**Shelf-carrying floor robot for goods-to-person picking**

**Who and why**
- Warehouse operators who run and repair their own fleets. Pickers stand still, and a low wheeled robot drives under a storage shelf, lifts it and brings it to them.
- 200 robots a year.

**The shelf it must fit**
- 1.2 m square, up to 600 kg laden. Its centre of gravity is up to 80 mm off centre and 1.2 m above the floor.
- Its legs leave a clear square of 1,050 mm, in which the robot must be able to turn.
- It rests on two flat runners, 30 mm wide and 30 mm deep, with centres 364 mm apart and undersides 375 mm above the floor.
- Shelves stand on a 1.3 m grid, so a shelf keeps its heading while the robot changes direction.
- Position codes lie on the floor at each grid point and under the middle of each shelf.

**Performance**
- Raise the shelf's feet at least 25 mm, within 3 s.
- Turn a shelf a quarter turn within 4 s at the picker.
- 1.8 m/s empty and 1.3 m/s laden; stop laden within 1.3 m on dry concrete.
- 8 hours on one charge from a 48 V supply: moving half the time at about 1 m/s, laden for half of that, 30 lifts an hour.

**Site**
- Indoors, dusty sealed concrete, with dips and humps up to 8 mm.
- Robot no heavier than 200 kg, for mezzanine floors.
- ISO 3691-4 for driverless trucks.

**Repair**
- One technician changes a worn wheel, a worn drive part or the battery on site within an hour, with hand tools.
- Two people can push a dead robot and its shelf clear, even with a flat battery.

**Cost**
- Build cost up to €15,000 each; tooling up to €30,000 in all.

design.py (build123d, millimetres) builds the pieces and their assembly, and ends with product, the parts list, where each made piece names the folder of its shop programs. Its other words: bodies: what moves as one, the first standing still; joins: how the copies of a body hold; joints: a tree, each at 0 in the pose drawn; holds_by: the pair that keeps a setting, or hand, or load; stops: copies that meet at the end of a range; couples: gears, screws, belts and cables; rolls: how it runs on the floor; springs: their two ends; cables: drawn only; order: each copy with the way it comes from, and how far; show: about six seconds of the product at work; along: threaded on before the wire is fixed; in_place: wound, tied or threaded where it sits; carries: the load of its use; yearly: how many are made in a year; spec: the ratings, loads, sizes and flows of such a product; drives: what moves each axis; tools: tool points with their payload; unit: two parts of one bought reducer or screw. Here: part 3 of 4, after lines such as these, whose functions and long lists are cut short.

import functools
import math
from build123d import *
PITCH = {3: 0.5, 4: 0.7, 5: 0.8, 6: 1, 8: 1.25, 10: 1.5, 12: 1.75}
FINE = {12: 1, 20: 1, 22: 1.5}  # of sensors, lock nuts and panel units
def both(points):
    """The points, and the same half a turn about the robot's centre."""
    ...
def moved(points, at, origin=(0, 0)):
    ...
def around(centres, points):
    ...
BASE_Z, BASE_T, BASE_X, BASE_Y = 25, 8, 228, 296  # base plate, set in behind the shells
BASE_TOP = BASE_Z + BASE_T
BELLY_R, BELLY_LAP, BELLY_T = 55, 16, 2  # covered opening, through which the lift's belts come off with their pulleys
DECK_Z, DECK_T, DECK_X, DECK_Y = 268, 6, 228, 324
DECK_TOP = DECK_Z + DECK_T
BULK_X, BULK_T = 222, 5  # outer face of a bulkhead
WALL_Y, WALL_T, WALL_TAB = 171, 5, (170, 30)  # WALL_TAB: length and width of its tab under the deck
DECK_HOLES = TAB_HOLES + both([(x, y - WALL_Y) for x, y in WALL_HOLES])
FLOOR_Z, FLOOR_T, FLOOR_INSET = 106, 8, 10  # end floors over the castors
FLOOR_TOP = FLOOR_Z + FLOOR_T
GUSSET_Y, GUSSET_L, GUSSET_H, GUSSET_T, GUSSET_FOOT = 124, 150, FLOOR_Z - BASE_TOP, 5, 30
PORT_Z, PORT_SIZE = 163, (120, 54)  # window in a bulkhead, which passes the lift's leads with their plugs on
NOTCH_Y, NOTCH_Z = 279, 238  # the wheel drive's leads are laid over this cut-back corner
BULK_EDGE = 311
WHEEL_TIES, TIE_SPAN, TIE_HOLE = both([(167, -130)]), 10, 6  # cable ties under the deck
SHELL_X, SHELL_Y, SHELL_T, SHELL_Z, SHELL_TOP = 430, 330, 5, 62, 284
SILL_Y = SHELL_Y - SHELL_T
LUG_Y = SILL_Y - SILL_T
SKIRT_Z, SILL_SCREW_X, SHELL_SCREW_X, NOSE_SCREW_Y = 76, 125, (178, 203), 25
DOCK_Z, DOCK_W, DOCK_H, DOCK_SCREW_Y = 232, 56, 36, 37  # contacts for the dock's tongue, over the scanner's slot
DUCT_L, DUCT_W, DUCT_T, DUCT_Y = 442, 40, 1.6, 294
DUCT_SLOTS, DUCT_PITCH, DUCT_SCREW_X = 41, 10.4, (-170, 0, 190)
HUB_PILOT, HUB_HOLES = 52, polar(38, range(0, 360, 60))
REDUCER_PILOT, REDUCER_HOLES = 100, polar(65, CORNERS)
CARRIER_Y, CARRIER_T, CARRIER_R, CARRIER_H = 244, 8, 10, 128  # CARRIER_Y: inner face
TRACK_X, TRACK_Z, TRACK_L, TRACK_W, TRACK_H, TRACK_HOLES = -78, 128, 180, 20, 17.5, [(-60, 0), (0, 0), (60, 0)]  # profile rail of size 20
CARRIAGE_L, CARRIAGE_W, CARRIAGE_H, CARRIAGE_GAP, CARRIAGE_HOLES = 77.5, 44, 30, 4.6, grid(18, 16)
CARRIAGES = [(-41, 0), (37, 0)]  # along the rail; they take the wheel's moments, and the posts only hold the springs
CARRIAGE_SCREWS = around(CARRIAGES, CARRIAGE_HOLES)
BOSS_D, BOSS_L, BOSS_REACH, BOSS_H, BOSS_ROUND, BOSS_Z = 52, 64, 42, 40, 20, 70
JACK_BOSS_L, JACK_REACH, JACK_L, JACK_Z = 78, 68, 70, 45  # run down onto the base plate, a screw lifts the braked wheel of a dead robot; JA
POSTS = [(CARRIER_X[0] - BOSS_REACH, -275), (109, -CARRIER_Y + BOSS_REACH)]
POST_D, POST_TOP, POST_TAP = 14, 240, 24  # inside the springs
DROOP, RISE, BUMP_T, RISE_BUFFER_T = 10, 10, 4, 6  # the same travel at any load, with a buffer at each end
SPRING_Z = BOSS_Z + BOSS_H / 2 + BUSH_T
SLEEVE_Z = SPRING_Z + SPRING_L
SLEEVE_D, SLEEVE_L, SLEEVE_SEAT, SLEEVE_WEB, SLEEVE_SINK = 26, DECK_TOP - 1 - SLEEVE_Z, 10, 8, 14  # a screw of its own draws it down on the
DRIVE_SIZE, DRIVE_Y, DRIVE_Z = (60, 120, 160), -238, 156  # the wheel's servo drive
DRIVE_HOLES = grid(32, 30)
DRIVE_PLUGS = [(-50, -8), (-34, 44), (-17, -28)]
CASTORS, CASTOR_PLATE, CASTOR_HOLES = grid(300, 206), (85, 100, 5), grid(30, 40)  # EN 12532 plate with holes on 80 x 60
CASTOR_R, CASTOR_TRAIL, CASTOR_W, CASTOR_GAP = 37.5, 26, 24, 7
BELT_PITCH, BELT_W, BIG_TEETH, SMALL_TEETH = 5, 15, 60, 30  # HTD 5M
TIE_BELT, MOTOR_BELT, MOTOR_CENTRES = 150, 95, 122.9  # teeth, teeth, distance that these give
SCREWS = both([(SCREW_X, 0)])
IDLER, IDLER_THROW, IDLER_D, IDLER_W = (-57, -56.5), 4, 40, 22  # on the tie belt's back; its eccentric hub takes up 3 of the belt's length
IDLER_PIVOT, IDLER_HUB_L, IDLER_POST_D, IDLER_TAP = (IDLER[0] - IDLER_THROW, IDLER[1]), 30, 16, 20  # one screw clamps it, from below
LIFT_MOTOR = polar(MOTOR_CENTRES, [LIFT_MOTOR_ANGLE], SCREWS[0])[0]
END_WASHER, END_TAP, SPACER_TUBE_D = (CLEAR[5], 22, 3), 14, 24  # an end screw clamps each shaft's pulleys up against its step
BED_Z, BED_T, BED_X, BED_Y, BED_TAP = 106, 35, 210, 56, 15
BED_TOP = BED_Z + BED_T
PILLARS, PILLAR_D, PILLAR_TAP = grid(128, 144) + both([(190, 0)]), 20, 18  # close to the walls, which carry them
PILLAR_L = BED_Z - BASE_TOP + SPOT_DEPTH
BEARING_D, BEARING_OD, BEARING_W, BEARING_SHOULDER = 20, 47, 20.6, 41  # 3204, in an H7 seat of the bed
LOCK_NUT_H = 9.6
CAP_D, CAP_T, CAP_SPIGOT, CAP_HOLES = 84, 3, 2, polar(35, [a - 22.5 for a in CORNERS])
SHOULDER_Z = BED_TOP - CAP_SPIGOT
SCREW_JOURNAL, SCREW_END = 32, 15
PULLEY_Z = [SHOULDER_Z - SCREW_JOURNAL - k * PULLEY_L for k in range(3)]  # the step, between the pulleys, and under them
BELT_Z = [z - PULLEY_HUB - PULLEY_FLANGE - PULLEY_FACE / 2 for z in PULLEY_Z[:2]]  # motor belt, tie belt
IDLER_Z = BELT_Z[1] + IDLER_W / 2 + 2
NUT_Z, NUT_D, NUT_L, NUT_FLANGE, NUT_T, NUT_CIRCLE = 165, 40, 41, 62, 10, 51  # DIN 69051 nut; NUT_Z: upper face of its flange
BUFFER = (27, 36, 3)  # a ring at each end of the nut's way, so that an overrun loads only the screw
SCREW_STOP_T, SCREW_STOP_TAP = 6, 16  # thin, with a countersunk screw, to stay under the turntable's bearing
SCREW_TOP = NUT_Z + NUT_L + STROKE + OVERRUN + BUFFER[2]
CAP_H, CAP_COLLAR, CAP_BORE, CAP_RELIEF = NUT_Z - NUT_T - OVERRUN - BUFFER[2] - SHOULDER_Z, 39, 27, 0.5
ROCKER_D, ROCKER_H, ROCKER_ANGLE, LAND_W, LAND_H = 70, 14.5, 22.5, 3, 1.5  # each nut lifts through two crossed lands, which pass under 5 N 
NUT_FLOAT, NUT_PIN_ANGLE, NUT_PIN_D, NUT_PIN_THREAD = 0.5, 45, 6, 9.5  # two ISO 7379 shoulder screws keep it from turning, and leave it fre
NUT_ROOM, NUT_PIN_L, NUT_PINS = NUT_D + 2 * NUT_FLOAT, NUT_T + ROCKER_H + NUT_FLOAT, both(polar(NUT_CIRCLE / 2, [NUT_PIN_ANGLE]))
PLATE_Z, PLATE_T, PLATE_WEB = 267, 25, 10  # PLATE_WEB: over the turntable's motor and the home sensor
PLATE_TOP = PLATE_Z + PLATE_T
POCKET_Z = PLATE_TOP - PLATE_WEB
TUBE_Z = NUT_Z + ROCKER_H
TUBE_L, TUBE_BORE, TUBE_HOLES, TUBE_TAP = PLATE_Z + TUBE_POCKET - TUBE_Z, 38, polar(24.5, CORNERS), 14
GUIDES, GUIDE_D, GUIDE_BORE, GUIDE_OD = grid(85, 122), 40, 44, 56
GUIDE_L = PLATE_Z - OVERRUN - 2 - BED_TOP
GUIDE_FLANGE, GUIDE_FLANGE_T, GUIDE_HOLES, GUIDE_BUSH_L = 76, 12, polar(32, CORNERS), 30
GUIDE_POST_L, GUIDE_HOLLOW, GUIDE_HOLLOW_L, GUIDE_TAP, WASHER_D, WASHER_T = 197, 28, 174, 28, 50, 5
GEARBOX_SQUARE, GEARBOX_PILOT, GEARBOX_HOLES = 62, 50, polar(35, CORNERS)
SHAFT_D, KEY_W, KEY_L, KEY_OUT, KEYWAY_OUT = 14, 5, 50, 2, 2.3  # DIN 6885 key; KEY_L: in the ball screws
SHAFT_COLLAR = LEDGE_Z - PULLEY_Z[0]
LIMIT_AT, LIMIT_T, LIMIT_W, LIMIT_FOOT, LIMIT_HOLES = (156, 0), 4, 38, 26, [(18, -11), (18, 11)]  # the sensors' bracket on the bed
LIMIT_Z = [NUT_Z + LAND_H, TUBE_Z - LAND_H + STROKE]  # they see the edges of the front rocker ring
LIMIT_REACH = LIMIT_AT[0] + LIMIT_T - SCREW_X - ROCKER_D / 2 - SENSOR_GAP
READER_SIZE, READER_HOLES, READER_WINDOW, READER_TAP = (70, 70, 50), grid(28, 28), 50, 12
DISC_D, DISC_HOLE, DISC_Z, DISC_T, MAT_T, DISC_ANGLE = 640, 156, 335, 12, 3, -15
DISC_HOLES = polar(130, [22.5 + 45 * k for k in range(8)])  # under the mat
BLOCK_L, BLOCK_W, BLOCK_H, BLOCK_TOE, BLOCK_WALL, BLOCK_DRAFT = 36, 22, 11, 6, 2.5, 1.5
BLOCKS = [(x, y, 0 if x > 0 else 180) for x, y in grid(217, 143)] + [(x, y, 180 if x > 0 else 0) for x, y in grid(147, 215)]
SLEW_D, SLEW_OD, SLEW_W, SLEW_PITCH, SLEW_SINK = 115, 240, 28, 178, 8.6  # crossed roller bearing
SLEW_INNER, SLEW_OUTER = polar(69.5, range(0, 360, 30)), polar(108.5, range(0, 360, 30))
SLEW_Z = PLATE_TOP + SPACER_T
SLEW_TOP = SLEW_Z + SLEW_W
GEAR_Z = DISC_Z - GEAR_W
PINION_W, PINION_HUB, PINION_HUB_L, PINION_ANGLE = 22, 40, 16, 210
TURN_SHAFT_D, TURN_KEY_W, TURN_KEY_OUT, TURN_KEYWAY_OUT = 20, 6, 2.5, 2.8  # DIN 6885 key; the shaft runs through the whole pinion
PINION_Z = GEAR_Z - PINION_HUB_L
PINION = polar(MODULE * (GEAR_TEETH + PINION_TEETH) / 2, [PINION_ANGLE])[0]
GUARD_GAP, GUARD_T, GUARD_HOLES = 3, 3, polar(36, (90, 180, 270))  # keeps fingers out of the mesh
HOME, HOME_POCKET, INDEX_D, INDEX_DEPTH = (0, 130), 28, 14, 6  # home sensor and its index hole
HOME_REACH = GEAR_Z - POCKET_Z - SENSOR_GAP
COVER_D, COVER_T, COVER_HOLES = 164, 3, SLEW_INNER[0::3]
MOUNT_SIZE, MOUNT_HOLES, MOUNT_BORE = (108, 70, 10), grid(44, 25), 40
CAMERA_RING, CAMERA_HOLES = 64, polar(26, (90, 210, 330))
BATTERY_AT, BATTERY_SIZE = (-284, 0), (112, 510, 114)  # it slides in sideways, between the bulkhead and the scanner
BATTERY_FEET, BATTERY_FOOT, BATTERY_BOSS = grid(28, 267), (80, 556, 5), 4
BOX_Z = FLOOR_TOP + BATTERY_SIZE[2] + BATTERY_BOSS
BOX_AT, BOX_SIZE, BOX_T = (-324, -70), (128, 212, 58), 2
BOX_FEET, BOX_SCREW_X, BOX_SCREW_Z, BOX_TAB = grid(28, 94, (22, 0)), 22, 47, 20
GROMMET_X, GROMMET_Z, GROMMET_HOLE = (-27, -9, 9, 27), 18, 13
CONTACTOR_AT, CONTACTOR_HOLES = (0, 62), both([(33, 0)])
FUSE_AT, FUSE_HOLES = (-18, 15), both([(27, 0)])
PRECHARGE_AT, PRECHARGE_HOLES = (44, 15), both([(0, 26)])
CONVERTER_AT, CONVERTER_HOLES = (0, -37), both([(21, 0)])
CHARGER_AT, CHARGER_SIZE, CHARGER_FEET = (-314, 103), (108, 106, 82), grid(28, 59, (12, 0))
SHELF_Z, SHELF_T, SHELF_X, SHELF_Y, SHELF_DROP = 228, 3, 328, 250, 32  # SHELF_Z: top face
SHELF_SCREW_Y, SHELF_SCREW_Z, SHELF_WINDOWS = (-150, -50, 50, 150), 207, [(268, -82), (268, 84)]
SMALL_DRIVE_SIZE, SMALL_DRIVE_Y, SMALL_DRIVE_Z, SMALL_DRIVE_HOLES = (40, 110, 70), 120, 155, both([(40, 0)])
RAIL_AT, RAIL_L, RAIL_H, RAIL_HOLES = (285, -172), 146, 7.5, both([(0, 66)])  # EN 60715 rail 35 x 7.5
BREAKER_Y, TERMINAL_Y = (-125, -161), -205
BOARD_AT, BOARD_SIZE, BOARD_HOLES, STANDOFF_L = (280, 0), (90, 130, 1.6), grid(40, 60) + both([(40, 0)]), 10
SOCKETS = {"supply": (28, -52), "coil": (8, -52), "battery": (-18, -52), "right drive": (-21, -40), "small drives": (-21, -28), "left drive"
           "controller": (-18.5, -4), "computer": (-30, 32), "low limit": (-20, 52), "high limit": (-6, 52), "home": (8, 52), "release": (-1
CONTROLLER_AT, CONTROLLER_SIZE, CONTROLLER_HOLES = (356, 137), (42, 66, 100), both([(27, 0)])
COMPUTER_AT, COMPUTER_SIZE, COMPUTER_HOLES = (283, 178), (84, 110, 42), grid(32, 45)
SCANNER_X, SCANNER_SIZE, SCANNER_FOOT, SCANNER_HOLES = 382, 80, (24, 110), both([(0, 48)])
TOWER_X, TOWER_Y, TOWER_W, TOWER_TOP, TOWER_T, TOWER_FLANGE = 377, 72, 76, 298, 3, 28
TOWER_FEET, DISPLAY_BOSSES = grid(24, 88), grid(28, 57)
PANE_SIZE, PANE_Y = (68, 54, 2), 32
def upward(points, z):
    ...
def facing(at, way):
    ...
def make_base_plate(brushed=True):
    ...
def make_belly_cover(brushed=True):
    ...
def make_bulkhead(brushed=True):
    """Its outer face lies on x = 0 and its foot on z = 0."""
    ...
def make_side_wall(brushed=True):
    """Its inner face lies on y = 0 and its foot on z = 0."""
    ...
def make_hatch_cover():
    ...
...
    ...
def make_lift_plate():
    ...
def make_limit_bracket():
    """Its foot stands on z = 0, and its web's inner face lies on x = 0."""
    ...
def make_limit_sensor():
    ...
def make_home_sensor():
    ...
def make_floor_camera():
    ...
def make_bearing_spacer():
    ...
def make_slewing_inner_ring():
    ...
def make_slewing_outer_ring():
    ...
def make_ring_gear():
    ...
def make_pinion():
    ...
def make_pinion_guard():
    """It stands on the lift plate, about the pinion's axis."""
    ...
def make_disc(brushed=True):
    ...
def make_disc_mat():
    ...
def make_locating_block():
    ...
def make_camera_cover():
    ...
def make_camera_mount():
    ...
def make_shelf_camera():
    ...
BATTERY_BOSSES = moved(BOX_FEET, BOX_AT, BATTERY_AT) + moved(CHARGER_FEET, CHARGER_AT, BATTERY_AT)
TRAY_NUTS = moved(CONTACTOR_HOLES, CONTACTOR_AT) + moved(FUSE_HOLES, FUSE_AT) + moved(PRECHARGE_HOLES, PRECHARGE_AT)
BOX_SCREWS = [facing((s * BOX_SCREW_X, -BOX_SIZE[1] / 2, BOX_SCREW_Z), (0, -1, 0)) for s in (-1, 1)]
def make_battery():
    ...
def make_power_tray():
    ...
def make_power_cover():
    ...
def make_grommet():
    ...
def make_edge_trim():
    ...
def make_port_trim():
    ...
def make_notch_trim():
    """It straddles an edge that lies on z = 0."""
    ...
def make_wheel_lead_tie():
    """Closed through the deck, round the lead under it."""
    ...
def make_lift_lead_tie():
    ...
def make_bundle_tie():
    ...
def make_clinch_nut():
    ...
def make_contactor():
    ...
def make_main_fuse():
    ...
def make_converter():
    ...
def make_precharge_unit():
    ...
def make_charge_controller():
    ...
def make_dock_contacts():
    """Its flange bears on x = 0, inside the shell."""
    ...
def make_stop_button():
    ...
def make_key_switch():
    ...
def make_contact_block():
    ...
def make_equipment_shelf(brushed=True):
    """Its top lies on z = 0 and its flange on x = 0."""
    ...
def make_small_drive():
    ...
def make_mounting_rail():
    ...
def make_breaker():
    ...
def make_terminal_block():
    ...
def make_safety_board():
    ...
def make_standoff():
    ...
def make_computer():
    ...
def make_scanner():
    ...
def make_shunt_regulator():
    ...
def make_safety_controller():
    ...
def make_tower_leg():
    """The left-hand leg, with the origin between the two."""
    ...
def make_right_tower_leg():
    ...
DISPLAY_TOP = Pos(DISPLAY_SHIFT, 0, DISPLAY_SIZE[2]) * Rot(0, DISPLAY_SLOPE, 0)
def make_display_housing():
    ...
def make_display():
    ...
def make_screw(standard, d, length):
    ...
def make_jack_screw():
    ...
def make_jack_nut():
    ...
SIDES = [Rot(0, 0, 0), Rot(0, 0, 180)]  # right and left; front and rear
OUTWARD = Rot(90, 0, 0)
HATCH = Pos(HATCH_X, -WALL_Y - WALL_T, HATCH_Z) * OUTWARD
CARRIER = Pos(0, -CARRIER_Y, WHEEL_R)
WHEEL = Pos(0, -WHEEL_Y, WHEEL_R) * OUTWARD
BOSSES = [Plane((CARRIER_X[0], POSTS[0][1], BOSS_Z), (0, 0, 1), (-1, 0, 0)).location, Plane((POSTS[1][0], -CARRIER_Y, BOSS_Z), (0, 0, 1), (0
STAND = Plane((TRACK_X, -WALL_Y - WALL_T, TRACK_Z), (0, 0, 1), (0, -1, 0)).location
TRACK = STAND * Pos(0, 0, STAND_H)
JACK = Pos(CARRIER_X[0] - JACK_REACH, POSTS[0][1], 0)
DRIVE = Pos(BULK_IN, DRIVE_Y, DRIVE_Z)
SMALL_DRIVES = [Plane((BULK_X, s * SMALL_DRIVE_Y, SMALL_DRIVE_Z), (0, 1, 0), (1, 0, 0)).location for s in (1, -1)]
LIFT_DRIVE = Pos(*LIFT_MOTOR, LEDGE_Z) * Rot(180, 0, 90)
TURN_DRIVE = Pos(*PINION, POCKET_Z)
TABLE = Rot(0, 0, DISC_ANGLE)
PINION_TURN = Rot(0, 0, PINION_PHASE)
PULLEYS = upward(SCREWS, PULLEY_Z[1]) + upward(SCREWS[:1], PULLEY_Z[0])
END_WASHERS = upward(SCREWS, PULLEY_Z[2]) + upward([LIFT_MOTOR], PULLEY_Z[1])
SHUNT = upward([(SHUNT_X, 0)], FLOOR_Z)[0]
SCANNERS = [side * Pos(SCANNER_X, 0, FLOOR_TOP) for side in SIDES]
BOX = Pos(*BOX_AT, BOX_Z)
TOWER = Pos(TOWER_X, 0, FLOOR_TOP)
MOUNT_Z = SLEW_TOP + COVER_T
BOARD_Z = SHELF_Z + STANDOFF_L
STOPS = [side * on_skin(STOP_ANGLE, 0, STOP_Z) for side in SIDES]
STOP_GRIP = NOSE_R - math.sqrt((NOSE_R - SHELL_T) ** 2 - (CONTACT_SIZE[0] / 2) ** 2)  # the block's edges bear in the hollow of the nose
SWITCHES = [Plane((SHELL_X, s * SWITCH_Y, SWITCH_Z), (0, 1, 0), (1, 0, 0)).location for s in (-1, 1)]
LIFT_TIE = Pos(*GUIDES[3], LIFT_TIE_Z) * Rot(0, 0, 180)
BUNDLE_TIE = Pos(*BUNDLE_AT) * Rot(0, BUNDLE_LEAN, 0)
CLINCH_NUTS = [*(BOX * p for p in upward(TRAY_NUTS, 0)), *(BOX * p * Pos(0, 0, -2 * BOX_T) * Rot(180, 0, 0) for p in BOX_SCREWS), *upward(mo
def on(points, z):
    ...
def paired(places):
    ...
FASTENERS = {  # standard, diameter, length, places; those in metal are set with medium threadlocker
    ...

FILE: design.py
    "Carriage screw": ("ISO4762", 5, 12, paired([TRACK * p for p in on(CARRIAGE_SCREWS, CARRIAGE_H + CARRIER_T)])),
    "Post foot screw": ("ISO10642", 8, 20, upward(both(POSTS), BASE_Z)),
    "Post head screw": ("ISO4762", 8, 30, on(both(POSTS), POST_TOP + SLEEVE_WEB)),
    "Deck screw": ("ISO7380", 5, 12, on(DECK_HOLES, DECK_TOP)),
    "Pillar foot screw": ("ISO10642", 8, 20, upward(PILLARS, BASE_Z)),
    "Pillar head screw": ("ISO4762", 8, 50, on(PILLARS, BED_TOP)),
    "Idler screw": ("ISO4762", 8, 80, upward([IDLER_PIVOT], IDLER_Z - IDLER_HUB_L)),
    "End screw": ("ISO4762", 5, 16, [washer * Pos(0, 0, END_WASHER[2]) for washer in END_WASHERS]),
    "Screw stop screw": ("ISO10642", 8, 20, on(SCREWS, SCREW_TOP + SCREW_STOP_T)),
    "Limit bracket screw": ("ISO4762", 5, 16, on(moved(LIMIT_HOLES, LIMIT_AT), BED_TOP + LIMIT_T)),
    "Bearing cap screw": ("ISO4762", 6, 16, on(around(SCREWS, CAP_HOLES), BED_TOP + CAP_T)),
    "Nut tube screw": ("ISO10642", 6, 35, on(around(SCREWS, TUBE_HOLES), PLATE_TOP)),
    "Lift motor screw": ("ISO4762", 5, 20, upward(moved(GEARBOX_HOLES, LIFT_MOTOR), BED_Z)),
    "Turn motor screw": ("ISO4762", 6, 20, on(moved(GEARBOX_HOLES, PINION), PLATE_TOP)),
    "Guard screw": ("ISO4762", 4, 10, on(moved(GUARD_HOLES, PINION), PLATE_TOP + GUARD_T)),
    "Set screw": ("ISO4026", 5, 8, [Pos(*PINION, PINION_Z) * PINION_TURN * facing((TURN_SHAFT_D / 2 + TURN_KEY_OUT + 8, 0, PINION_HUB_L / 2), (1, 0, 0))]),
    "Floor camera screw": ("ISO4762", 5, 45, upward(READER_HOLES, BED_Z)),
    "Guide tube screw": ("ISO4762", 6, 45, upward(around(GUIDES, GUIDE_HOLES), BED_Z)),
    "Guide post screw": ("ISO4762", 12, 30, on(GUIDES, PLATE_TOP + WASHER_T)),
    "Inner ring screw": ("ISO4762", 8, 40, upward(SLEW_INNER, PLATE_Z)),
    "Outer ring screw": ("ISO4762", 8, 30, [TABLE * p for p in upward(SLEW_OUTER, SLEW_Z + SLEW_SINK)]),
    "Disc screw": ("ISO10642", 8, 20, [TABLE * p for p in on(DISC_HOLES, DISC_Z + DISC_T)]),
    "Block screw": ("ISO4762", 5, 12, [TABLE * Pos(x, y, DISC_Z + DISC_T + BLOCK_WALL) for x, y, _ in BLOCKS]),
    "Camera cover screw": ("ISO7380", 8, 12, on(COVER_HOLES, MOUNT_Z)),
    "Camera mount screw": ("ISO4762", 4, 10, upward(MOUNT_HOLES, SLEW_TOP)),
    "Shelf camera screw": ("ISO4762", 3, 14, upward(CAMERA_HOLES, MOUNT_Z)),
    "Battery screw": ("ISO4762", 8, 12, on(moved(BATTERY_FEET, BATTERY_AT), FLOOR_TOP + BATTERY_FOOT[2])),
    "Tray screw": ("ISO4762", 6, 10, on(moved(BOX_FEET, BOX_AT), BOX_Z + BOX_T)),
    "Charger screw": ("ISO4762", 6, 12, on(moved(CHARGER_FEET, CHARGER_AT), BOX_Z + 4)),
    "Contactor screw": ("ISO4762", 4, 8, [BOX * p for p in on(TRAY_NUTS, BOX_T + 4)]),
    "Converter screw": ("ISO7380", 4, 8, [BOX * p for p in on(moved(CONVERTER_HOLES, CONVERTER_AT), BOX_SIZE[2])]),
    "Power cover screw": ("ISO7380", 4, 6, [BOX * p for p in BOX_SCREWS]),
    "Shelf screw": ("ISO4762", 5, 8, [facing((BULK_X + SHELF_T, y, SHELF_SCREW_Z), (1, 0, 0)) for y in SHELF_SCREW_Y]),
    "Rail screw": ("ISO7380", 4, 6, on(moved(RAIL_HOLES, RAIL_AT), SHELF_Z + 1)),
    "Board screw": ("ISO4762", 3, 6, on(moved(BOARD_HOLES, BOARD_AT), BOARD_Z + BOARD_SIZE[2])),
    "Computer screw": ("ISO7380", 4, 8, upward(moved(COMPUTER_HOLES, COMPUTER_AT), SHELF_Z - SHELF_T)),
    "Scanner screw": ("ISO4762", 5, 10, [place * p for place in SCANNERS for p in on(SCANNER_HOLES, 4)]),
    "Shunt screw": ("ISO4762", 5, 10, [SHUNT * p for p in on(SCANNER_HOLES, 4)]),
    "Controller screw": ("ISO4762", 5, 10, on(moved(CONTROLLER_HOLES, CONTROLLER_AT), FLOOR_TOP + 4)),
    "Tower screw": ("ISO4762", 5, 10, [TOWER * p for p in on(TOWER_FEET, TOWER_T)]),
    "Display screw": ("TAPPING", 3.5, 13, upward(moved(DISPLAY_BOSSES, (TOWER_X, 0)), TOWER_TOP - TOWER_T)),
    "Duct screw": ("ISO7380", 4, 8, paired(on([(x, -DUCT_Y) for x in DUCT_SCREW_X], DECK_TOP + DUCT_T))),
    "Sill screw": ("ISO7380", 5, 10, paired([facing((s * SILL_SCREW_X, -SILL_Y, SKIRT_Z), (0, -1, 0)) for s in (-1, 1)])),
    "Shell screw": ("ISO7380", 5, 16, paired([facing((x, s * SHELL_Y, SKIRT_Z), (0, s, 0)) for s in (-1, 1) for x in SHELL_SCREW_X])),
    "Nose screw": ("ISO7380", 5, 10, paired([facing((SHELL_X, s * NOSE_SCREW_Y, SKIRT_Z), (1, 0, 0)) for s in (-1, 1)])),
    "Dock screw": ("ISO7380", 5, 12, [facing((-SHELL_X, s * DOCK_SCREW_Y, DOCK_Z), (-1, 0, 0)) for s in (-1, 1)]),
}


def at(places, piece):
    return [place * piece for place in places]


def screws(name):
    *size, places = FASTENERS[name]
    return at(places, make_screw(*size))


if __name__ == "__main__":
    assembly = Compound(children=[
        Pos(0, 0, BASE_Z) * make_base_plate(),  # Base plate-1
        Pos(0, 0, BASE_Z - BELLY_T) * make_belly_cover(),  # Belly cover-1

        *at(paired([Pos(BULK_X, 0, BASE_TOP)]), make_bulkhead()),  # Bulkhead
        *at(paired([Pos(0, -WALL_Y, BASE_TOP)]), make_side_wall()),  # Side wall
        *at(paired([HATCH]), make_hatch_cover()),  # Hatch cover
        *at(paired([Pos(0, 0, FLOOR_Z)]), make_end_floor()),  # End floor
        *at(paired([Pos(BULK_X, s * GUSSET_Y, FLOOR_Z) for s in (-1, 1)]), make_gusset()),  # Gusset
        *at(paired([Pos(SHELL_X - SHELL_T, 0, FLOOR_Z)]), make_shell_bracket()),  # Shell bracket
        Pos(0, 0, DECK_Z) * make_deck(),  # Deck-1
        *at(paired([Pos(0, -LUG_Y, SHELL_Z)]), make_sill()),  # Sill
        SIDES[0] * make_front_shell(),  # Front shell-1
        SIDES[1] * make_rear_shell(),  # Rear shell-1
        *at(paired([Pos(0, -DUCT_Y, DECK_TOP)]), make_wiring_duct()),  # Wiring duct
        *at(paired([CARRIER]), make_wheel_carrier()),  # Wheel carrier
        *at(paired(BOSSES[:1]), make_jacking_boss()),  # Jacking boss
        *at(paired(BOSSES[1:]), make_slide_boss()),  # Slide boss
        *at(paired([JACK * Pos(0, 0, JACK_Z + JACK_L)]), make_jack_screw()),  # Jack screw
        *at(paired([JACK * Pos(0, 0, BOSS_Z + BOSS_H / 2)]), make_jack_nut()),  # Jack nut
        *at(paired([STAND]), make_rail_block()),  # Rail block
        *at(paired([TRACK]), make_profile_rail()),  # Profile rail
        *at(paired([TRACK * p for p in on(CARRIAGES, 0)]), make_carriage()),  # Carriage
        *at(paired([b * facing((s * BOSS_H / 2, 0, BOSS_REACH), (s, 0, 0)) for b in BOSSES for s in (1, -1)]), make_slide_bush()),  # Slide bush
        *at(paired([CARRIER * OUTWARD]), make_wheel_motor()),  # Wheel motor
        *at(paired([CARRIER * OUTWARD]), make_wheel_flange()),  # Wheel flange
        *at(paired([WHEEL]), make_wheel_hub()),  # Wheel hub
        *at(paired([WHEEL]), make_tyre()),  # Tyre
        *at(on(both(POSTS), BASE_TOP), make_suspension_post()),  # Suspension post
        *at(on(both(POSTS), BASE_TOP), make_bump_ring()),  # Bump ring
        *at(on(both(POSTS), SPRING_Z), make_spring()),  # Spring
        *at(on(both(POSTS), SLEEVE_Z), make_spring_sleeve()),  # Spring sleeve
        *at(on(both(POSTS), SPRING_Z + RISE + RISE_BUFFER_T), make_stop_tube()),  # Stop tube
        *at(on(both(POSTS), SPRING_Z + RISE), make_rise_buffer()),  # Rise buffer
        *at(paired([DRIVE]), make_wheel_drive()),  # Wheel drive
        *at(paired([DRIVE * Pos(x, -DRIVE_SIZE[1] / 2, z) for x, z in DRIVE_PLUGS]), make_drive_plug()),  # Drive plug
        *at(on(CASTORS, 0), make_castor_plate()),  # Castor plate
        *at(on(CASTORS, 0), make_castor_fork()),  # Castor fork
        *at(on(moved(CASTORS, (-CASTOR_TRAIL, 0)), CASTOR_R), make_castor_wheels()),  # Castor wheels
        Pos(0, 0, BED_Z) * make_lift_bed(),  # Lift bed-1
        *at(on(PILLARS, BED_Z - PILLAR_L), make_bed_pillar()),  # Bed pillar
        *at(on(SCREWS, SHOULDER_Z), make_bearing_cap()),  # Bearing cap
        *at(on(SCREWS, SHOULDER_Z - BEARING_W), make_screw_bearing_inner()),  # Screw bearing inner
        *at(on(SCREWS, SHOULDER_Z - BEARING_W), make_screw_bearing_outer()),  # Screw bearing outer
        *at(on(SCREWS, SHOULDER_Z - BEARING_W - LOCK_NUT_H), make_lock_nut()),  # Lock nut
        *at(on(SCREWS, SHOULDER_Z), make_ball_screw()),  # Ball screw
        *at([place * KEY_SEAT.location for place in on(SCREWS, SHOULDER_Z)], make_parallel_key()),  # Parallel key
        *at(on(SCREWS, NUT_Z), make_ball_nut()),  # Ball nut
        *at([place * Rot(0, 0, ROCKER_ANGLE) for place in on(SCREWS, NUT_Z)], make_rocker_ring()),  # Rocker ring
        *at(upward(around(SCREWS, NUT_PINS), TUBE_Z), make_shoulder_screw()),  # Shoulder screw
        *at(on(SCREWS, TUBE_Z), make_nut_tube()),  # Nut tube
        *at(on(SCREWS, SHOULDER_Z + CAP_H) + on(SCREWS, SCREW_TOP - BUFFER[2]), make_lift_buffer()),  # Lift buffer
        *at(on(SCREWS, SCREW_TOP), make_screw_stop()),  # Screw stop
        *at(PULLEYS, make_flanged_pulley()),  # Flanged pulley
        LIFT_DRIVE * Pos(0, 0, SHAFT_COLLAR) * make_motor_pulley(),  # Motor pulley-1
        Pos(*SCREWS[1], PULLEY_Z[1]) * make_pulley_spacer(),  # Pulley spacer-1
        *at(END_WASHERS, make_end_washer()),  # End washer
        Pos(0, 0, BELT_Z[1]) * make_tie_belt(),  # Tie belt-1
        Pos(0, 0, BELT_Z[0]) * make_motor_belt(),  # Motor belt-1
        Pos(*IDLER_PIVOT, IDLER_Z) * make_idler_post(),  # Idler post-1
        Pos(*IDLER, IDLER_Z) * make_idler_hub(),  # Idler hub-1
        Pos(*IDLER, BELT_Z[1] - IDLER_W / 2) * make_idler_roller(),  # Idler roller-1
        LIFT_DRIVE * make_lift_motor(),  # Lift motor-1
        LIFT_DRIVE * make_lift_motor_shaft(),  # Lift motor shaft-1
        Pos(0, 0, BED_TOP) * make_floor_camera(),  # Floor camera-1
        *at(on(GUIDES, BED_TOP), make_guide_tube()),  # Guide tube
        *at([Pos(*g, BED_TOP + z) for g in GUIDES for z in (GUIDE_L - GUIDE_BUSH_L - 1, 1)], make_guide_bush()),  # Guide bush
        *at(on(GUIDES, PLATE_Z - GUIDE_POST_L), make_guide_post()),  # Guide post
        *at(on(GUIDES, PLATE_TOP), make_stop_washer()),  # Stop washer
        Pos(0, 0, PLATE_Z) * make_lift_plate(),  # Lift plate-1
        Pos(*LIMIT_AT, BED_TOP) * make_limit_bracket(),  # Limit bracket-1
        *at([facing((LIMIT_AT[0] + LIMIT_T, LIMIT_AT[1], z), (1, 0, 0)) for z in LIMIT_Z], make_limit_sensor()),  # Limit sensor
        upward([HOME], POCKET_Z)[0] * make_home_sensor(),  # Home sensor-1
        Plane((BULK_X, 0, PORT_Z), (0, 1, 0), (1, 0, 0)).location * make_port_trim(),  # Port trim-1
        *at(paired([Pos(BULK_X - BULK_T / 2, -(BULK_EDGE + NOTCH_Y) / 2, NOTCH_Z)]), make_notch_trim()),  # Notch trim
        *at(on(WHEEL_TIES, DECK_Z), make_wheel_lead_tie()),  # Wheel lead tie
        LIFT_TIE * make_lift_lead_tie(),  # Lift lead tie-1
        BUNDLE_TIE * make_bundle_tie(),  # Bundle tie-1
        Pos(0, 0, PLATE_TOP) * make_bearing_spacer(),  # Bearing spacer-1
        Pos(0, 0, SLEW_Z) * make_slewing_inner_ring(),  # Slewing inner ring-1
        TABLE * Pos(0, 0, SLEW_Z) * make_slewing_outer_ring(),  # Slewing outer ring-1
        TABLE * Pos(0, 0, GEAR_Z) * make_ring_gear(),  # Ring gear-1
        TURN_DRIVE * make_turn_motor(),  # Turn motor-1
        TURN_DRIVE * PINION_TURN * make_turn_motor_shaft(),  # Turn motor shaft-1
        Pos(*PINION, PINION_Z) * PINION_TURN * make_pinion(),  # Pinion-1
        Pos(*PINION, PLATE_TOP) * make_pinion_guard(),  # Pinion guard-1
        TABLE * Pos(0, 0, DISC_Z) * make_disc(),  # Disc-1
        TABLE * Pos(0, 0, DISC_Z + DISC_T) * make_disc_mat(),  # Disc mat-1
        *at([TABLE * Pos(x, y, DISC_Z + DISC_T) * Rot(0, 0, a) for x, y, a in BLOCKS], make_locating_block()),  # Locating block
        Pos(0, 0, SLEW_TOP) * make_camera_cover(),  # Camera cover-1
        Pos(0, 0, MOUNT_Z) * make_camera_mount(),  # Camera mount-1
        Pos(0, 0, MOUNT_Z + MOUNT_SIZE[2]) * make_shelf_camera(),  # Shelf camera-1
        Pos(*BATTERY_AT, FLOOR_TOP) * make_battery(),  # Battery-1
        BOX * make_power_tray(),  # Power tray-1
        BOX * make_power_cover(),  # Power cover-1
        *at([BOX * facing((x, -BOX_SIZE[1] / 2, GROMMET_Z), (0, -1, 0)) for x in GROMMET_X], make_grommet()),  # Grommet
        BOX * Pos(*CONTACTOR_AT, BOX_T) * make_contactor(),  # Contactor-1
        BOX * Pos(*FUSE_AT, BOX_T) * make_main_fuse(),  # Main fuse-1
        BOX * Pos(*PRECHARGE_AT, BOX_T) * make_precharge_unit(),  # Precharge unit-1
        BOX * Pos(*CONVERTER_AT, BOX_SIZE[2] - BOX_T) * Rot(180, 0, 0) * make_converter(),  # Converter-1
        Pos(*CHARGER_AT, BOX_Z) * make_charge_controller(),  # Charge controller-1
        SIDES[1] * Pos(SHELL_X - SHELL_T, 0, DOCK_Z) * make_dock_contacts(),  # Dock contacts-1
        *at(STOPS, make_stop_button()),  # Stop button
        *at([s * Pos(0, 0, -STOP_GRIP) for s in STOPS], make_contact_block()),  # Stop contacts
        SWITCHES[0] * make_key_switch(),  # Key switch-1
        SWITCHES[0] * Pos(0, 0, -SHELL_T) * make_contact_block(),  # Key contacts-1
        SWITCHES[1] * make_key_switch(),  # Release switch-1
        SWITCHES[1] * Pos(0, 0, -SHELL_T) * make_contact_block(),  # Release contacts-1
        *at(CLINCH_NUTS, make_clinch_nut()),  # Clinch nut
        *at(on(SHELF_WINDOWS, SHELF_Z), make_edge_trim()),  # Edge trim
        Pos(BULK_X, 0, SHELF_Z) * make_equipment_shelf(),  # Equipment shelf-1
        *at(SMALL_DRIVES, make_small_drive()),  # Small drive
        Pos(*RAIL_AT, SHELF_Z) * make_mounting_rail(),  # Mounting rail-1
        *at(on([(RAIL_AT[0], y) for y in BREAKER_Y], SHELF_Z + RAIL_H), make_breaker()),  # Breaker
        Pos(RAIL_AT[0], TERMINAL_Y, SHELF_Z + RAIL_H) * make_terminal_block(),  # Terminal block-1
        *at(on(moved(BOARD_HOLES, BOARD_AT), SHELF_Z), make_standoff()),  # Standoff
        Pos(*BOARD_AT, BOARD_Z) * make_safety_board(),  # Safety board-1
        Pos(*COMPUTER_AT, SHELF_Z) * make_computer(),  # Computer-1
        *at(SCANNERS, make_scanner()),  # Scanner
        SHUNT * make_shunt_regulator(),  # Shunt regulator-1
        Pos(*CONTROLLER_AT, FLOOR_TOP) * make_safety_controller(),  # Safety controller-1
        TOWER * make_tower_leg(),  # Tower leg-1
        TOWER * make_right_tower_leg(),  # Right tower leg-1
        Pos(TOWER_X, 0, TOWER_TOP) * make_display_housing(),  # Display housing-1
        *at([Pos(TOWER_X, 0, TOWER_TOP) * DISPLAY_TOP * Pos(0, s * PANE_Y) for s in (-1, 1)], make_display()),  # Display
        *screws("Castor screw"),  # Castor screw
        *screws("Belly screw"),  # Belly screw
        *screws("Hatch screw"),  # Hatch screw
        *screws("Wheel drive screw"),  # Wheel drive screw
        *screws("Small drive screw"),  # Small drive screw
        *screws("Reducer screw"),  # Reducer screw
        *screws("Boss screw"),  # Boss screw
        *screws("Wheel screw"),  # Wheel screw
        *screws("Rail block screw"),  # Rail block screw
        *screws("Profile rail screw"),  # Profile rail screw
        *screws("Carriage screw"),  # Carriage screw
        *screws("Post foot screw"),  # Post foot screw
        *screws("Post head screw"),  # Post head screw
        *screws("Deck screw"),  # Deck screw
        *screws("Pillar foot screw"),  # Pillar foot screw
        *screws("Pillar head screw"),  # Pillar head screw
        *screws("Idler screw"),  # Idler screw
        *screws("End screw"),  # End screw
        *screws("Screw stop screw"),  # Screw stop screw
        *screws("Limit bracket screw"),  # Limit bracket screw
        *screws("Bearing cap screw"),  # Bearing cap screw
        *screws("Nut tube screw"),  # Nut tube screw
        *screws("Lift motor screw"),  # Lift motor screw
        *screws("Turn motor screw"),  # Turn motor screw
        *screws("Guard screw"),  # Guard screw
        *screws("Set screw"),  # Set screw
        *screws("Floor camera screw"),  # Floor camera screw
        *screws("Guide tube screw"),  # Guide tube screw
        *screws("Guide post screw"),  # Guide post screw
        *screws("Inner ring screw"),  # Inner ring screw
        *screws("Outer ring screw"),  # Outer ring screw
        *screws("Disc screw"),  # Disc screw
        *screws("Block screw"),  # Block screw
        *screws("Camera cover screw"),  # Camera cover screw
        *screws("Camera mount screw"),  # Camera mount screw
        *screws("Shelf camera screw"),  # Shelf camera screw
        *screws("Battery screw"),  # Battery screw
        *screws("Tray screw"),  # Tray screw
        *screws("Charger screw"),  # Charger screw
        *screws("Contactor screw"),  # Contactor screw
        *screws("Converter screw"),  # Converter screw
        *screws("Power cover screw"),  # Power cover screw
        *screws("Shelf screw"),  # Shelf screw
        *screws("Rail screw"),  # Rail screw
        *screws("Board screw"),  # Board screw
        *screws("Computer screw"),  # Computer screw
        *screws("Scanner screw"),  # Scanner screw
        *screws("Shunt screw"),  # Shunt screw
        *screws("Controller screw"),  # Controller screw
        *screws("Tower screw"),  # Tower screw
        *screws("Display screw"),  # Display screw
        *screws("Duct screw"),  # Duct screw
        *screws("Sill screw"),  # Sill screw
        *screws("Shell screw"),  # Shell screw
        *screws("Nose screw"),  # Nose screw
        *screws("Dock screw"),  # Dock screw
    ])


# ---- The product
def made(name, material, finish, **more):
    return {name: {"folder": name.lower().replace(" ", "_"), "material": material, "finish": finish, **more}}


def bought(name, what, material, finish, grams, *threads, **more):
    listed = [t for group in threads for t in group]
    return {name: {"bought": what, "material": material, "finish": finish, "grams": grams, **({"threads": listed} if listed else {}), **more}}


def tapped(d, points, start, end, male=False, pitches=PITCH):
    return [{"male": male, "d": d, "pitch": pitches[d], "from": [x, y, start], "to": [x, y, end]} for x, y in points]


def axial(d, start, end, male=False, pitches=PITCH):
    return tapped(d, [(0, 0)], start, end, male, pitches)


def tapped_along_x(d, points, start, end):
    return [{"male": False, "d": d, "pitch": PITCH[d], "from": [start, y, z], "to": [end, y, z]} for y, z in points]


def copies(name, *numbers):
    return [f"{name}-{k}" for k in numbers]


def every(name, count=None):
    return copies(name, *range(1, (count or len(FASTENERS[name][3])) + 1))


def share(name, k, parts=2):
    """The k-th of so many equal shares of a fastener's copies."""
    n = len(FASTENERS[name][3]) // parts
    return every(name)[k * n:(k + 1) * n]


def put(names, way=None, travel=400):
    return {"put": [names] if isinstance(names, str) else names, **({"from": list(way), "travel": travel} if way else {})}


def drive_in(name, names=None):
    """Steps that put screws in along their own axes."""
    *_, length, places = FASTENERS[name]
    ways = {}
    for copy in names or every(name):
        way = Plane(places[int(copy.rpartition("-")[2]) - 1]).z_dir
        ways.setdefault(tuple(round(v, 5) + 0 for v in way), []).append(copy)
    return [put(group, way, length + 6) for way, group in ways.items()]


def group(name, *steps):
    return {"group": name, "steps": list(steps)}


def cable(d, finish, *points):
    """A cable along a line of corners (x, y, z, and a body if it isn't the chassis), each rounded to 3.3 diameters."""
    spots, owners = [Vector(*p[:3]) for p in points], [p[3] if len(p) > 3 else "chassis" for p in points]
    ways = [(b - a).normalized() for a, b in zip(spots, spots[1:])]
    through = [(owners[0], spots[0], ways[0])]
    for owner, spot, a, b in zip(owners[1:], spots[1:], ways, ways[1:]):
        lead = 3.3 * d * math.tan(math.radians(a.get_angle(b)) / 2)
        through += [(owner, spot - a * lead, a), (owner, spot + b * lead, b)]
    through.append((owners[-1], spots[-1], ways[-1]))
    kept = [p for k, p in enumerate(through) if k in (0, len(through) - 1) or min((p[1] - q[1]).length for q in (through[k - 1], through[-1])) > 2]
    return {"d": d, "finish": finish, "through": [[owner, [round(v, 1) for v in spot], [round(v, 3) for v in way]] for owner, spot, way in kept]}


UP, DOWN, FORE, AFT, LEFT, RIGHT = (0, 0, 1), (0, 0, -1), (1, 0, 0), (-1, 0, 0), (0, 1, 0), (0, -1, 0)
STEEL, ALUMINIUM, BLACK = "mild steel S235", "aluminium 6061-T6", "#232426 paint"
HANDS = ("right", "left")
WHEEL_UNIT = "48 V 750 W servo gearmotor with 15:1 planetary wheel reducer, brake and safety encoder (PL d)"
LIFT_UNIT = "48 V 400 W servo gearmotor with 5:1 planetary gearbox, brake and encoder"
TURN_UNIT = "48 V 400 W servo gearmotor with 50:1 planetary gearbox of frame 80 on taper rollers (3 kN radial at 40 mm), brake and encoder"
CASTOR_UNIT = f"twin-wheel swivel castor 75 mm, crowned polyurethane treads, trail {CASTOR_TRAIL}, plate 100 x 85, 350 kg"
IDLER_UNIT = "plain belt tensioner 40 x 22 on sealed ball bearings, with an eccentric hub for an M8 screw"
SCREW_UNIT = f"ball screw and nut 25 x 5, thread {SCREW_L:g} long, 16.9 kN"
SLEW_UNIT = "bolted crossed roller bearing 115 x 240 x 28, static 135 kN"
THRUST_UNIT = "double-row angular contact ball bearing 3204-2RS, 20 x 47 x 20.6"


def boss(name, n):
    return group(f"boss {n}", put(name), put(f"Slide bush-{2 * n - 1}", UP, 30), put(f"Slide bush-{2 * n}", DOWN, 30))


def drive_unit(k):
    n, (out, inward, back) = k + 1, (RIGHT, LEFT, AFT) if k == 0 else (LEFT, RIGHT, FORE)
    return [group(f"rail {n}", put(f"Rail block-{n}"), put(f"Profile rail-{n}", out, 30), *drive_in("Profile rail screw", share("Profile rail screw", k)),
                  put(f"Carriage-{2 * n}", DOWN, 200), put(f"Carriage-{2 * n - 1}", DOWN, 120)),
            put(f"@rail {n}", out, 170), *drive_in("Rail block screw", share("Rail block screw", k)),
            group(f"{HANDS[k]} drive", put(f"Wheel carrier-{n}"), put([f"Wheel motor-{n}", f"Wheel flange-{n}"], inward, 80), *drive_in("Reducer screw", share("Reducer screw", k)),
                  boss(f"Jacking boss-{n}", 2 * n - 1), put(f"@boss {2 * n - 1}", back, 30), boss(f"Slide boss-{n}", 2 * n), put(f"@boss {2 * n}", inward, 220), *drive_in("Boss screw", share("Boss screw", k)),
                  group(f"jack {n}", put(f"Jack screw-{n}"), put(f"Jack nut-{n}", DOWN, 60)), put(f"@jack {n}", UP, 60)),
            {"put": [f"@{HANDS[k]} drive"], "path": [[0, 0, 50], [0, 280 * out[1], 0]]}, *drive_in("Carriage screw", share("Carriage screw", k)),
            group(f"{HANDS[k]} wheel", put(f"Wheel hub-{n}"), put(f"Tyre-{n}", out, 80)),  # the tyre is cured on the hub, not slid on
            put(f"@{HANDS[k]} wheel", out, 80), *drive_in("Wheel screw", share("Wheel screw", k))]


def end_floor(k):
    return [group(f"floor {k + 1}", put(f"End floor-{k + 1}"), put(copies("Gusset", 2 * k + 1, 2 * k + 2), DOWN, 40), put(f"Shell bracket-{k + 1}", DOWN, 80)), put(f"@floor {k + 1}", (FORE, AFT)[k], 40)]


def panel_unit(head, contacts, place):
    way = Plane(place).z_dir
    return [put(head, way, 70), put(contacts, -way, 30)]


def duct_run(d, finish, start, y, z, end, rise=-256):
    """A cable from the rear bay, in an arch into the right-hand duct, and along it to the front bay. The highest keep 14 under the disc."""
    return cable(d, finish, *start, (rise, y, z - 14), (-170, y, z + 4), (60, y, z - 8), *end)


HANK = [(x, -192 - 8 * k - dy, z) for k in range(3) for x, dy, z in ((-232, 0, 252), (-232, 2, 300), (-257, 4, 300), (-257, 6, 252))][:-1]  # spare lead, in loops


def socket(name, z):
    """A cable's last two corners: over a socket of the safety board at that height, and in it."""
    x, y = moved([SOCKETS[name]], BOARD_AT)[0]
    return (x, y, z), (x, y, BOARD_Z + 3)


def wheel_lead(s, hand):
    x, z = WHEEL_TIES[0][0] * s, DECK_Z - 5
    return cable(10, "light grey rubber", (x, -305 * s, 161), (x, -305 * s, z), (x, -85 * s, z), (110 * s, -85 * s, 240), (0, -85 * s, 240, f"{hand} carrier"), (0, -85 * s, 150, f"{hand} carrier"))


product = {
    "name": "Shelf-lifting warehouse robot",
    "yearly": 200,
    "pieces": {
        **made("Base plate", STEEL, BLACK), **made("Bulkhead", STEEL, BLACK), **made("Side wall", STEEL, BLACK), **made("End floor", STEEL, BLACK),
        **made("Gusset", STEEL, BLACK), **made("Shell bracket", STEEL, BLACK), **made("Deck", STEEL, BLACK), **made("Sill", STEEL, BLACK),
        **made("Front shell", "aluminium 5052-H32", BLACK), **made("Rear shell", "aluminium 5052-H32", BLACK), **made("Hatch cover", "aluminium 5052-H32", BLACK),
        **made("Belly cover", "aluminium 5052-H32", BLACK),
        **made("Wheel carrier", STEEL, "#3a3c3e paint"), **made("Slide boss", ALUMINIUM, "#8d9088 paint"), **made("Jacking boss", ALUMINIUM, "#8d9088 paint"),
        **made("Rail block", ALUMINIUM, "black anodised aluminium"), **made("Wheel hub", ALUMINIUM, "aluminium"),
        **made("Tyre", "rubber", "#c9a545 rubber"),
        **made("Suspension post", "steel C45", "zinc steel"), **made("Spring", "spring steel", "#d9772b paint"),
        **made("Spring sleeve", ALUMINIUM, "aluminium"), **made("Stop tube", "stainless steel 304", "stainless steel"),
        **made("Lift bed", ALUMINIUM, "black anodised aluminium"), **made("Bed pillar", "free-cutting steel 11SMnPb30", "zinc steel"), **made("Idler post", "free-cutting steel 11SMnPb30", "zinc steel"),
        **made("Pulley spacer", ALUMINIUM, "aluminium"), **made("Screw stop", "alloy steel 42CrMo4", "blackened steel"), **made("Limit bracket", STEEL, "zinc steel"),
        **made("Rocker ring", "steel C45", "blackened steel"), **made("Bearing cap", "steel C45", "blackened steel"), **made("Nut tube", ALUMINIUM, "aluminium"),
        **made("Guide tube", ALUMINIUM, "black anodised aluminium"), **made("Guide post", "hardened shaft steel", "ground steel"), **made("Stop washer", "steel C45", "zinc steel"),
        **made("Lift plate", ALUMINIUM, "black anodised aluminium"), **made("Bearing spacer", ALUMINIUM, "aluminium"),
        **made("Ring gear", "steel C45", "blackened steel"), **made("Pinion", "alloy steel 42CrMo4", "blackened steel"), **made("Pinion guard", "PA12", "black plastic"),
        **made("Disc", ALUMINIUM, "#4a4b4d paint"), **made("Disc mat", "rubber NBR", "#77787a rubber"), **made("Locating block", "ABS", "black plastic"),
        **made("Camera cover", ALUMINIUM, "aluminium"), **made("Camera mount", ALUMINIUM, "aluminium"),
        **made("Power tray", "steel DC01", "#b4b9c0 paint"), **made("Power cover", "steel DC01", "#d5d7d9 paint"),
        **made("Equipment shelf", "aluminium 5052-H32", "aluminium"), **made("Tower leg", "steel DC01", BLACK), **made("Right tower leg", "steel DC01", BLACK),
        **made("Display housing", "PA12", "black plastic"),
        **made("Safety board", "FR4", "green"),
        **bought("Wiring duct", "slotted wiring duct 40 x 40, cut to 442", "PVC", "#d3d7e2 plastic", 110),
        **bought("Slide bush", "flanged sintered bush 16 x 22 x 16, flange 28 x 3", "sintered bronze", "bronze", 24),
        **bought("Bump ring", "rubber washer 14 x 28 x 4", "rubber NBR", "black rubber", 2),
        **bought("Rise buffer", "polyurethane buffer ring 15 x 20 x 6, 90 Shore A", "TPU", "#c9a545 rubber", 1),
        **bought("Profile rail", f"profile rail 20, interchangeable, cut to {TRACK_L}", "bearing steel", "ground steel", 398),
        **bought("Carriage", "ball carriage for profile rail 20, standard, interchangeable, with wipers, 17.8 kN", "bearing steel", "ground steel", 300, tapped(5, CARRIAGE_HOLES, CARRIAGE_H, CARRIAGE_H - 6)),
        "Jack screw": {"bought": f"ISO4017 M8x{JACK_L}"}, "Jack nut": {"bought": "ISO4032 M8"},
        **bought("Wheel motor", WHEEL_UNIT, "aluminium", "black paint", 5600, tapped(8, REDUCER_HOLES, 0, -12)),
        **bought("Wheel flange", WHEEL_UNIT, "steel", "grey steel", 1200, tapped(8, HUB_HOLES, OUTPUT_Z, OUTPUT_Z - 12)),
        **bought("Wheel drive", "servo drive 48 V, 25 A, 70 A peak, CAN, with two-channel STO, halt input, encoder pass-through, and a brake output with its own supply and release input", "aluminium", "black paint", 950, tapped_along_x(5, DRIVE_HOLES, 0, -10)),
        **bought("Drive plug", "keyed latching plug, 75 A", "PA6", "white plastic", 12),
        **bought("Small drive", "servo drive 48 V, 12 A, 35 A peak, CAN, with two-channel STO, halt input, dynamic braking, and a brake output with its own supply and release input", "aluminium", "black paint", 380, tapped(5, SMALL_DRIVE_HOLES, 0, 10)),
        **bought("Castor plate", CASTOR_UNIT, "steel", "zinc steel", 560), **bought("Castor fork", CASTOR_UNIT, "steel", "zinc steel", 660),
        **bought("Castor wheels", CASTOR_UNIT, "steel", "#b5482a plastic", 720),
        **bought("Screw bearing inner", THRUST_UNIT, "bearing steel", "ground steel", 65), **bought("Screw bearing outer", THRUST_UNIT, "bearing steel", "ground steel", 95),

        **bought("Lock nut", "self-locking bearing nut GUK, M20 x 1", "steel", "zinc steel", 30, axial(20, 0, LOCK_NUT_H, pitches=FINE)),
        **bought("Ball screw", SCREW_UNIT, "bearing steel", "bright steel", 655, axial(20, -SCREW_JOURNAL, 1 - BEARING_W, True, FINE),
                 axial(8, SCREW_L, SCREW_L - SCREW_STOP_TAP), axial(5, -SCREW_TAIL, END_TAP - SCREW_TAIL)),
        **bought("Ball nut", SCREW_UNIT, "bearing steel", "grey steel", 368),
        **bought("Parallel key", f"parallel key DIN6885 A {KEY_W} x {KEY_W} x {KEY_L}, steel C45", "steel C45", "bright steel", 9.5),
        **bought("Shoulder screw", f"shoulder screw {NUT_PIN_D} x {NUT_PIN_L:g}, M5, ISO 7379, 12.9", "alloy steel 12.9", "blackened steel", 9.3, axial(5, 0, -NUT_PIN_THREAD, male=True)),
        **bought("Lift buffer", "polyurethane buffer washer 27 x 36 x 3, 90 Shore A", "TPU", "#c9a545 rubber", 1.6),
        **bought("Flanged pulley", "timing pulley HTD 5M, 60 teeth, 15 mm belt, bore 15, keyway", "aluminium", "aluminium", 370),
        **bought("Motor pulley", "timing pulley HTD 5M, 30 teeth, 15 mm belt, bore 14, keyway", "aluminium", "aluminium", 100),
        **bought("End washer", "shaft end washer 5.5 x 22 x 3", "steel", "zinc steel", 8),
        **bought("Idler hub", IDLER_UNIT, "steel", "zinc steel", 70), **bought("Idler roller", IDLER_UNIT, "aluminium", "aluminium", 75),
        **bought("Tie belt", f"timing belt round-tooth 5 mm, 15 wide, endless, {TIE_BELT * BELT_PITCH} long, {TIE_BELT} teeth", "rubber", "black rubber", 38, flexible=True),
        **bought("Motor belt", f"timing belt round-tooth 5 mm, 15 wide, endless, {MOTOR_BELT * BELT_PITCH} long, {MOTOR_BELT} teeth", "rubber", "black rubber", 24, flexible=True),
        **bought("Lift motor", LIFT_UNIT, "aluminium", "black paint", 2500, tapped(5, GEARBOX_HOLES, 0, -10)), **bought("Lift motor shaft", LIFT_UNIT, "steel", "bright steel", 80, axial(5, LIFT_SHAFT_END, LIFT_SHAFT_END - END_TAP)),
        **bought("Turn motor", TURN_UNIT, "aluminium", "black paint", 4100, tapped(6, GEARBOX_HOLES, 0, -12)), **bought("Turn motor shaft", TURN_UNIT, "steel", "bright steel", 230),
        **bought("Guide bush", "wrapped composite bush 40 x 44 x 30", "steel", "grey steel", 59),
        **bought("Limit sensor", "inductive proximity sensor M12 x 1, 24 V, 4 mm, NC", "brass", "nickel", 25, axial(12, 0, -LIMIT_REACH, True, FINE)),
        **bought("Home sensor", "inductive proximity sensor M12 x 1, 24 V, 4 mm, NO", "brass", "nickel", 25, axial(12, 0, -HOME_REACH, True, FINE)),
        **bought("Floor camera", "floor code camera with lights, 24 V 4 W", "aluminium", "black paint", 220, tapped(5, READER_HOLES, 0, READER_TAP)),
        **bought("Shelf camera", "shelf code camera with ring light, 24 V 3 W", "aluminium", "aluminium", 130, tapped(3, CAMERA_HOLES, 0, 5)),
        **bought("Slewing inner ring", SLEW_UNIT, "bearing steel", "ground steel", 2829, tapped(8, SLEW_INNER, 0, SLEW_W)), **bought("Slewing outer ring", SLEW_UNIT, "bearing steel", "ground steel", 3971),
        **bought("Battery", "LiFePO4 battery pack 48 V 27 Ah with protection board (BMS), thermistors and a fused service port, 150 A peak", "steel", "#b4b9c0 paint", 13500, tapped(6, BATTERY_BOSSES, BOX_Z - FLOOR_TOP, BOX_Z - FLOOR_TOP - 12)),
        **bought("Grommet", "rubber grommet for a 13 hole in 2 mm sheet, bore 9", "rubber", "black rubber", 1),
        **bought("Port trim", "rubber edge trim for 5 mm plate, cut to 300", "rubber", "black rubber", 7),
        **bought("Notch trim", "rubber edge trim for 5 mm plate, cut to 32", "rubber", "black rubber", 1),
        **bought("Edge trim", "rubber edge trim for 3 mm sheet, cut to 150", "rubber", "black rubber", 3),
        **bought("Wheel lead tie", "cable tie 3.6 x 140, nylon, 180 N", "PA6", "black plastic", 0.4, flexible=True),
        **bought("Lift lead tie", "cable tie 3.6 x 250, nylon, 180 N", "PA6", "black plastic", 0.9, flexible=True),
        **bought("Bundle tie", "cable tie 3.6 x 140, nylon, 180 N", "PA6", "white plastic", 0.3, flexible=True),
        "Clinch nut": {"bought": "CLINCH M4"},
        **bought("Contactor", "DC contactor 48 V 150 A with mirror contact, coil 24 V", "PA6-GF30", "black plastic", 220),
        **bought("Main fuse", "fuse block 58 V, with a 125 A main fuse and a 10 A branch fuse", "PA6-GF30", "black plastic", 60),
        **bought("Precharge unit", "precharge relay 48 V 10 A with a 22 ohm resistor, coil 24 V", "PA6-GF30", "black plastic", 60),
        **bought("Shunt regulator", "shunt regulator 48 V with braking resistor, 58 V threshold, 2 kW for 2 s", "aluminium", "black paint", 480),
        **bought("Safety controller", "two-channel safety controller 24 V, PL e, with two safe encoder inputs, field-set outputs, delayed safe outputs and contactor monitoring", "PA6", "#2b2c2e plastic", 380),
        **bought("Converter", "DC-DC converter 48 V to 24 V, 150 W, fused", "aluminium", "aluminium", 260, tapped(4, CONVERTER_HOLES, 0, 8)),
        **bought("Charge controller", "charge controller 48 V 20 A, fused, input dead until docked", "aluminium", "white paint", 900),
        **bought("Dock contacts", "charging contact block with brass inserts, two poles, 48 V 30 A", "PA6", "black plastic", 140, tapped_along_x(5, both([(DOCK_SCREW_Y, 0)]), 0, -10)),
        **bought("Stop button", "emergency stop button 22 mm, 40 mm head, twist release", "PA6", "red plastic", 30, axial(22, 0, -20, True, FINE)),
        **bought("Stop contacts", "contact block with mounting collar for a 22 mm stop button, 2 NC", "PA6", "black plastic", 35, axial(22, 0, -17, pitches=FINE)),
        **bought("Key switch", "flush panel key switch 22 mm, 3 positions: off, on and a sprung reset", "PA6", "black plastic", 45, axial(22, 0, -20, True, FINE)),
        **bought("Key contacts", "contact block with mounting collar for a 22 mm key switch, 2 NO", "PA6", "black plastic", 30, axial(22, 0, -17, pitches=FINE)),
        **bought("Release switch", "flush panel key switch 22 mm, 3 positions: wheels free, off and a sprung lift down", "PA6", "black plastic", 45, axial(22, 0, -20, True, FINE)),
        **bought("Release contacts", "contact block with mounting collar for a 22 mm key switch, 2 NO", "PA6", "black plastic", 30, axial(22, 0, -17, pitches=FINE)),
        **bought("Mounting rail", "top-hat rail 35 x 7.5, cut to 146", "steel", "zinc steel", 48),
        **bought("Breaker", "two-pole DC circuit breaker, 60 V (6 A and 40 A), clips on a 35 mm rail", "PA6", "#e9e6d8 plastic", 190),
        **bought("Terminal block", "distribution terminal block, 150 A, with 60 A 58 V fuses and signal terminals, clips on a 35 mm rail", "PA6", "#e9e6d8 plastic", 150),
        **bought("Standoff", "hexagon standoff M3 x 10, male and female", "brass", "brass", 2, axial(3, 0, -6, male=True), axial(3, STANDOFF_L, STANDOFF_L - 7)),
        **bought("Computer", "navigation computer with radio and inertial sensor, 24 V 20 W", "aluminium", "grey paint", 600, tapped(4, COMPUTER_HOLES, 0, 8)),
        **bought("Scanner", "safety laser scanner with two safe outputs, 8 field sets on three input pairs and a data port, PL d, 24 V 4 W", "aluminium", "black plastic", 500),
        **bought("Display", "LCD module 68 x 54 with cover glass", "glass", "#c9cbbd plastic", 30),
        **{name: {"bought": f"{standard} {'' if standard == 'TAPPING' else 'M'}{d}x{length}"} for name, (standard, d, length, _) in FASTENERS.items()},
    },
    "bodies": {
        "chassis": ["Base plate-1"],
        **{f"{hand} carrier": [*(f"{name}-{k + 1}" for name in ("Wheel carrier", "Wheel motor", "Jacking boss", "Slide boss", "Jack screw", "Jack nut")),
                               *copies("Carriage", 2 * k + 1, 2 * k + 2), *copies("Slide bush", *range(4 * k + 1, 4 * k + 5)),
                               *share("Reducer screw", k), *share("Boss screw", k), *share("Carriage screw", k)] for k, hand in enumerate(HANDS)},
        **{f"{hand} wheel": [f"Wheel flange-{k + 1}", f"Wheel hub-{k + 1}", f"Tyre-{k + 1}", *share("Wheel screw", k)] for k, hand in enumerate(HANDS)},
        **{f"castor fork {n}": [f"Castor fork-{n}"] for n in range(1, 5)},
        **{f"castor wheels {n}": [f"Castor wheels-{n}"] for n in range(1, 5)},
        "lift": ["Lift plate-1", *every("Ball nut", 2), *every("Rocker ring", 2), *every("Shoulder screw", 4), *every("Nut tube", 2), *every("Guide post", 4), *every("Stop washer", 4),
                 "Bearing spacer-1", "Slewing inner ring-1", "Turn motor-1", "Pinion guard-1", "Home sensor-1", "Camera cover-1", "Camera mount-1", "Shelf camera-1",
                 *(c for name in ("Nut tube", "Guide post", "Inner ring", "Turn motor", "Guard", "Camera cover", "Camera mount", "Shelf camera") for c in every(f"{name} screw"))],
        "front screw": ["Ball screw-1", "Screw bearing inner-1", "Lock nut-1", "Parallel key-1", "Flanged pulley-1", "Flanged pulley-3", "End washer-1", "End screw-1", "Lift buffer-3", "Screw stop-1", "Screw stop screw-1"],
        "rear screw": ["Ball screw-2", "Screw bearing inner-2", "Lock nut-2", "Parallel key-2", "Flanged pulley-2", "Pulley spacer-1", "End washer-2", "End screw-2", "Lift buffer-4", "Screw stop-2", "Screw stop screw-2"],
        "lift shaft": ["Lift motor shaft-1", "Motor pulley-1", "End washer-3", "End screw-3"],
        "idler": ["Idler roller-1"],
        "turntable": ["Disc-1", "Disc mat-1", "Ring gear-1", "Slewing outer ring-1", *every("Locating block", 8), *every("Block screw"), *every("Disc screw"), *every("Outer ring screw")],
        "pinion": ["Pinion-1", "Turn motor shaft-1", "Set screw-1"],
    },
    "joins": [
        # MIG fillet welds
        *([a, b, "weld"] for n in (1, 2) for a, b in ((f"Bulkhead-{n}", "Base plate-1"), (f"Side wall-{n}", "Base plate-1"), (f"Side wall-{n}", "Bulkhead-1"), (f"Side wall-{n}", "Bulkhead-2"), (f"End floor-{n}", f"Bulkhead-{n}"), (f"Shell bracket-{n}", f"End floor-{n}"))),
        *([f"Gusset-{n}", f"{name}-{(n + 1) // 2}", "weld"] for n in range(1, 5) for name in ("End floor", "Bulkhead")),
        *([f"Gusset-{n}", "Base plate-1", "weld"] for n in range(1, 5)),
        *([piece, f"{('Jacking', 'Slide')[k % 2]} boss-{k // 2 + 1}", "press"] for k in range(4) for piece in copies("Slide bush", 2 * k + 1, 2 * k + 2)),
        *([f"Guide bush-{n}", f"Guide tube-{(n + 1) // 2}", "press"] for n in range(1, 9)),
        *([f"Stop tube-{n}", f"Spring sleeve-{n}", "glue"] for n in range(1, 5)),  # retaining compound
        *([f"Bump ring-{n}", "Base plate-1", "glue"] for n in range(1, 5)),
        *([f"Rise buffer-{n}", f"Stop tube-{n}", "glue"] for n in range(1, 5)),
        *([f"Lift buffer-{n}", seat, "glue"] for n, seat in enumerate([*every("Bearing cap", 2), *every("Screw stop", 2)], 1)),
        *([f"Notch trim-{n}", f"Bulkhead-{n}", "glue"] for n in (1, 2)),
        *([f"Tyre-{n}", f"Wheel hub-{n}", "overmould"] for n in (1, 2)),
        *([f"Drive plug-{n}", f"Wheel drive-{(n + 2) // 3}", "snap"] for n in range(1, 7)),
        *([f"Display-{n}", "Display housing-1", "glue"] for n in (1, 2)),  # foam tape
        *([name, "Mounting rail-1", "snap"] for name in ("Breaker-1", "Breaker-2", "Terminal block-1")),
        *([f"Clinch nut-{n}", sheet, "press"] for n, sheet in enumerate(["Power tray-1"] * 6 + ["Power cover-1"] * 2 + ["Equipment shelf-1"] * 2, 1)),
        *([name, "Deck-1", "tie"] for name in every("Wheel lead tie", 2)), ["Lift lead tie-1", "Guide tube-4", "tie"],
        ["Disc mat-1", "Disc-1", "glue"],  # acrylic transfer tape over its whole back; a wear part, peeled off and renewed when the disc comes off
    ],
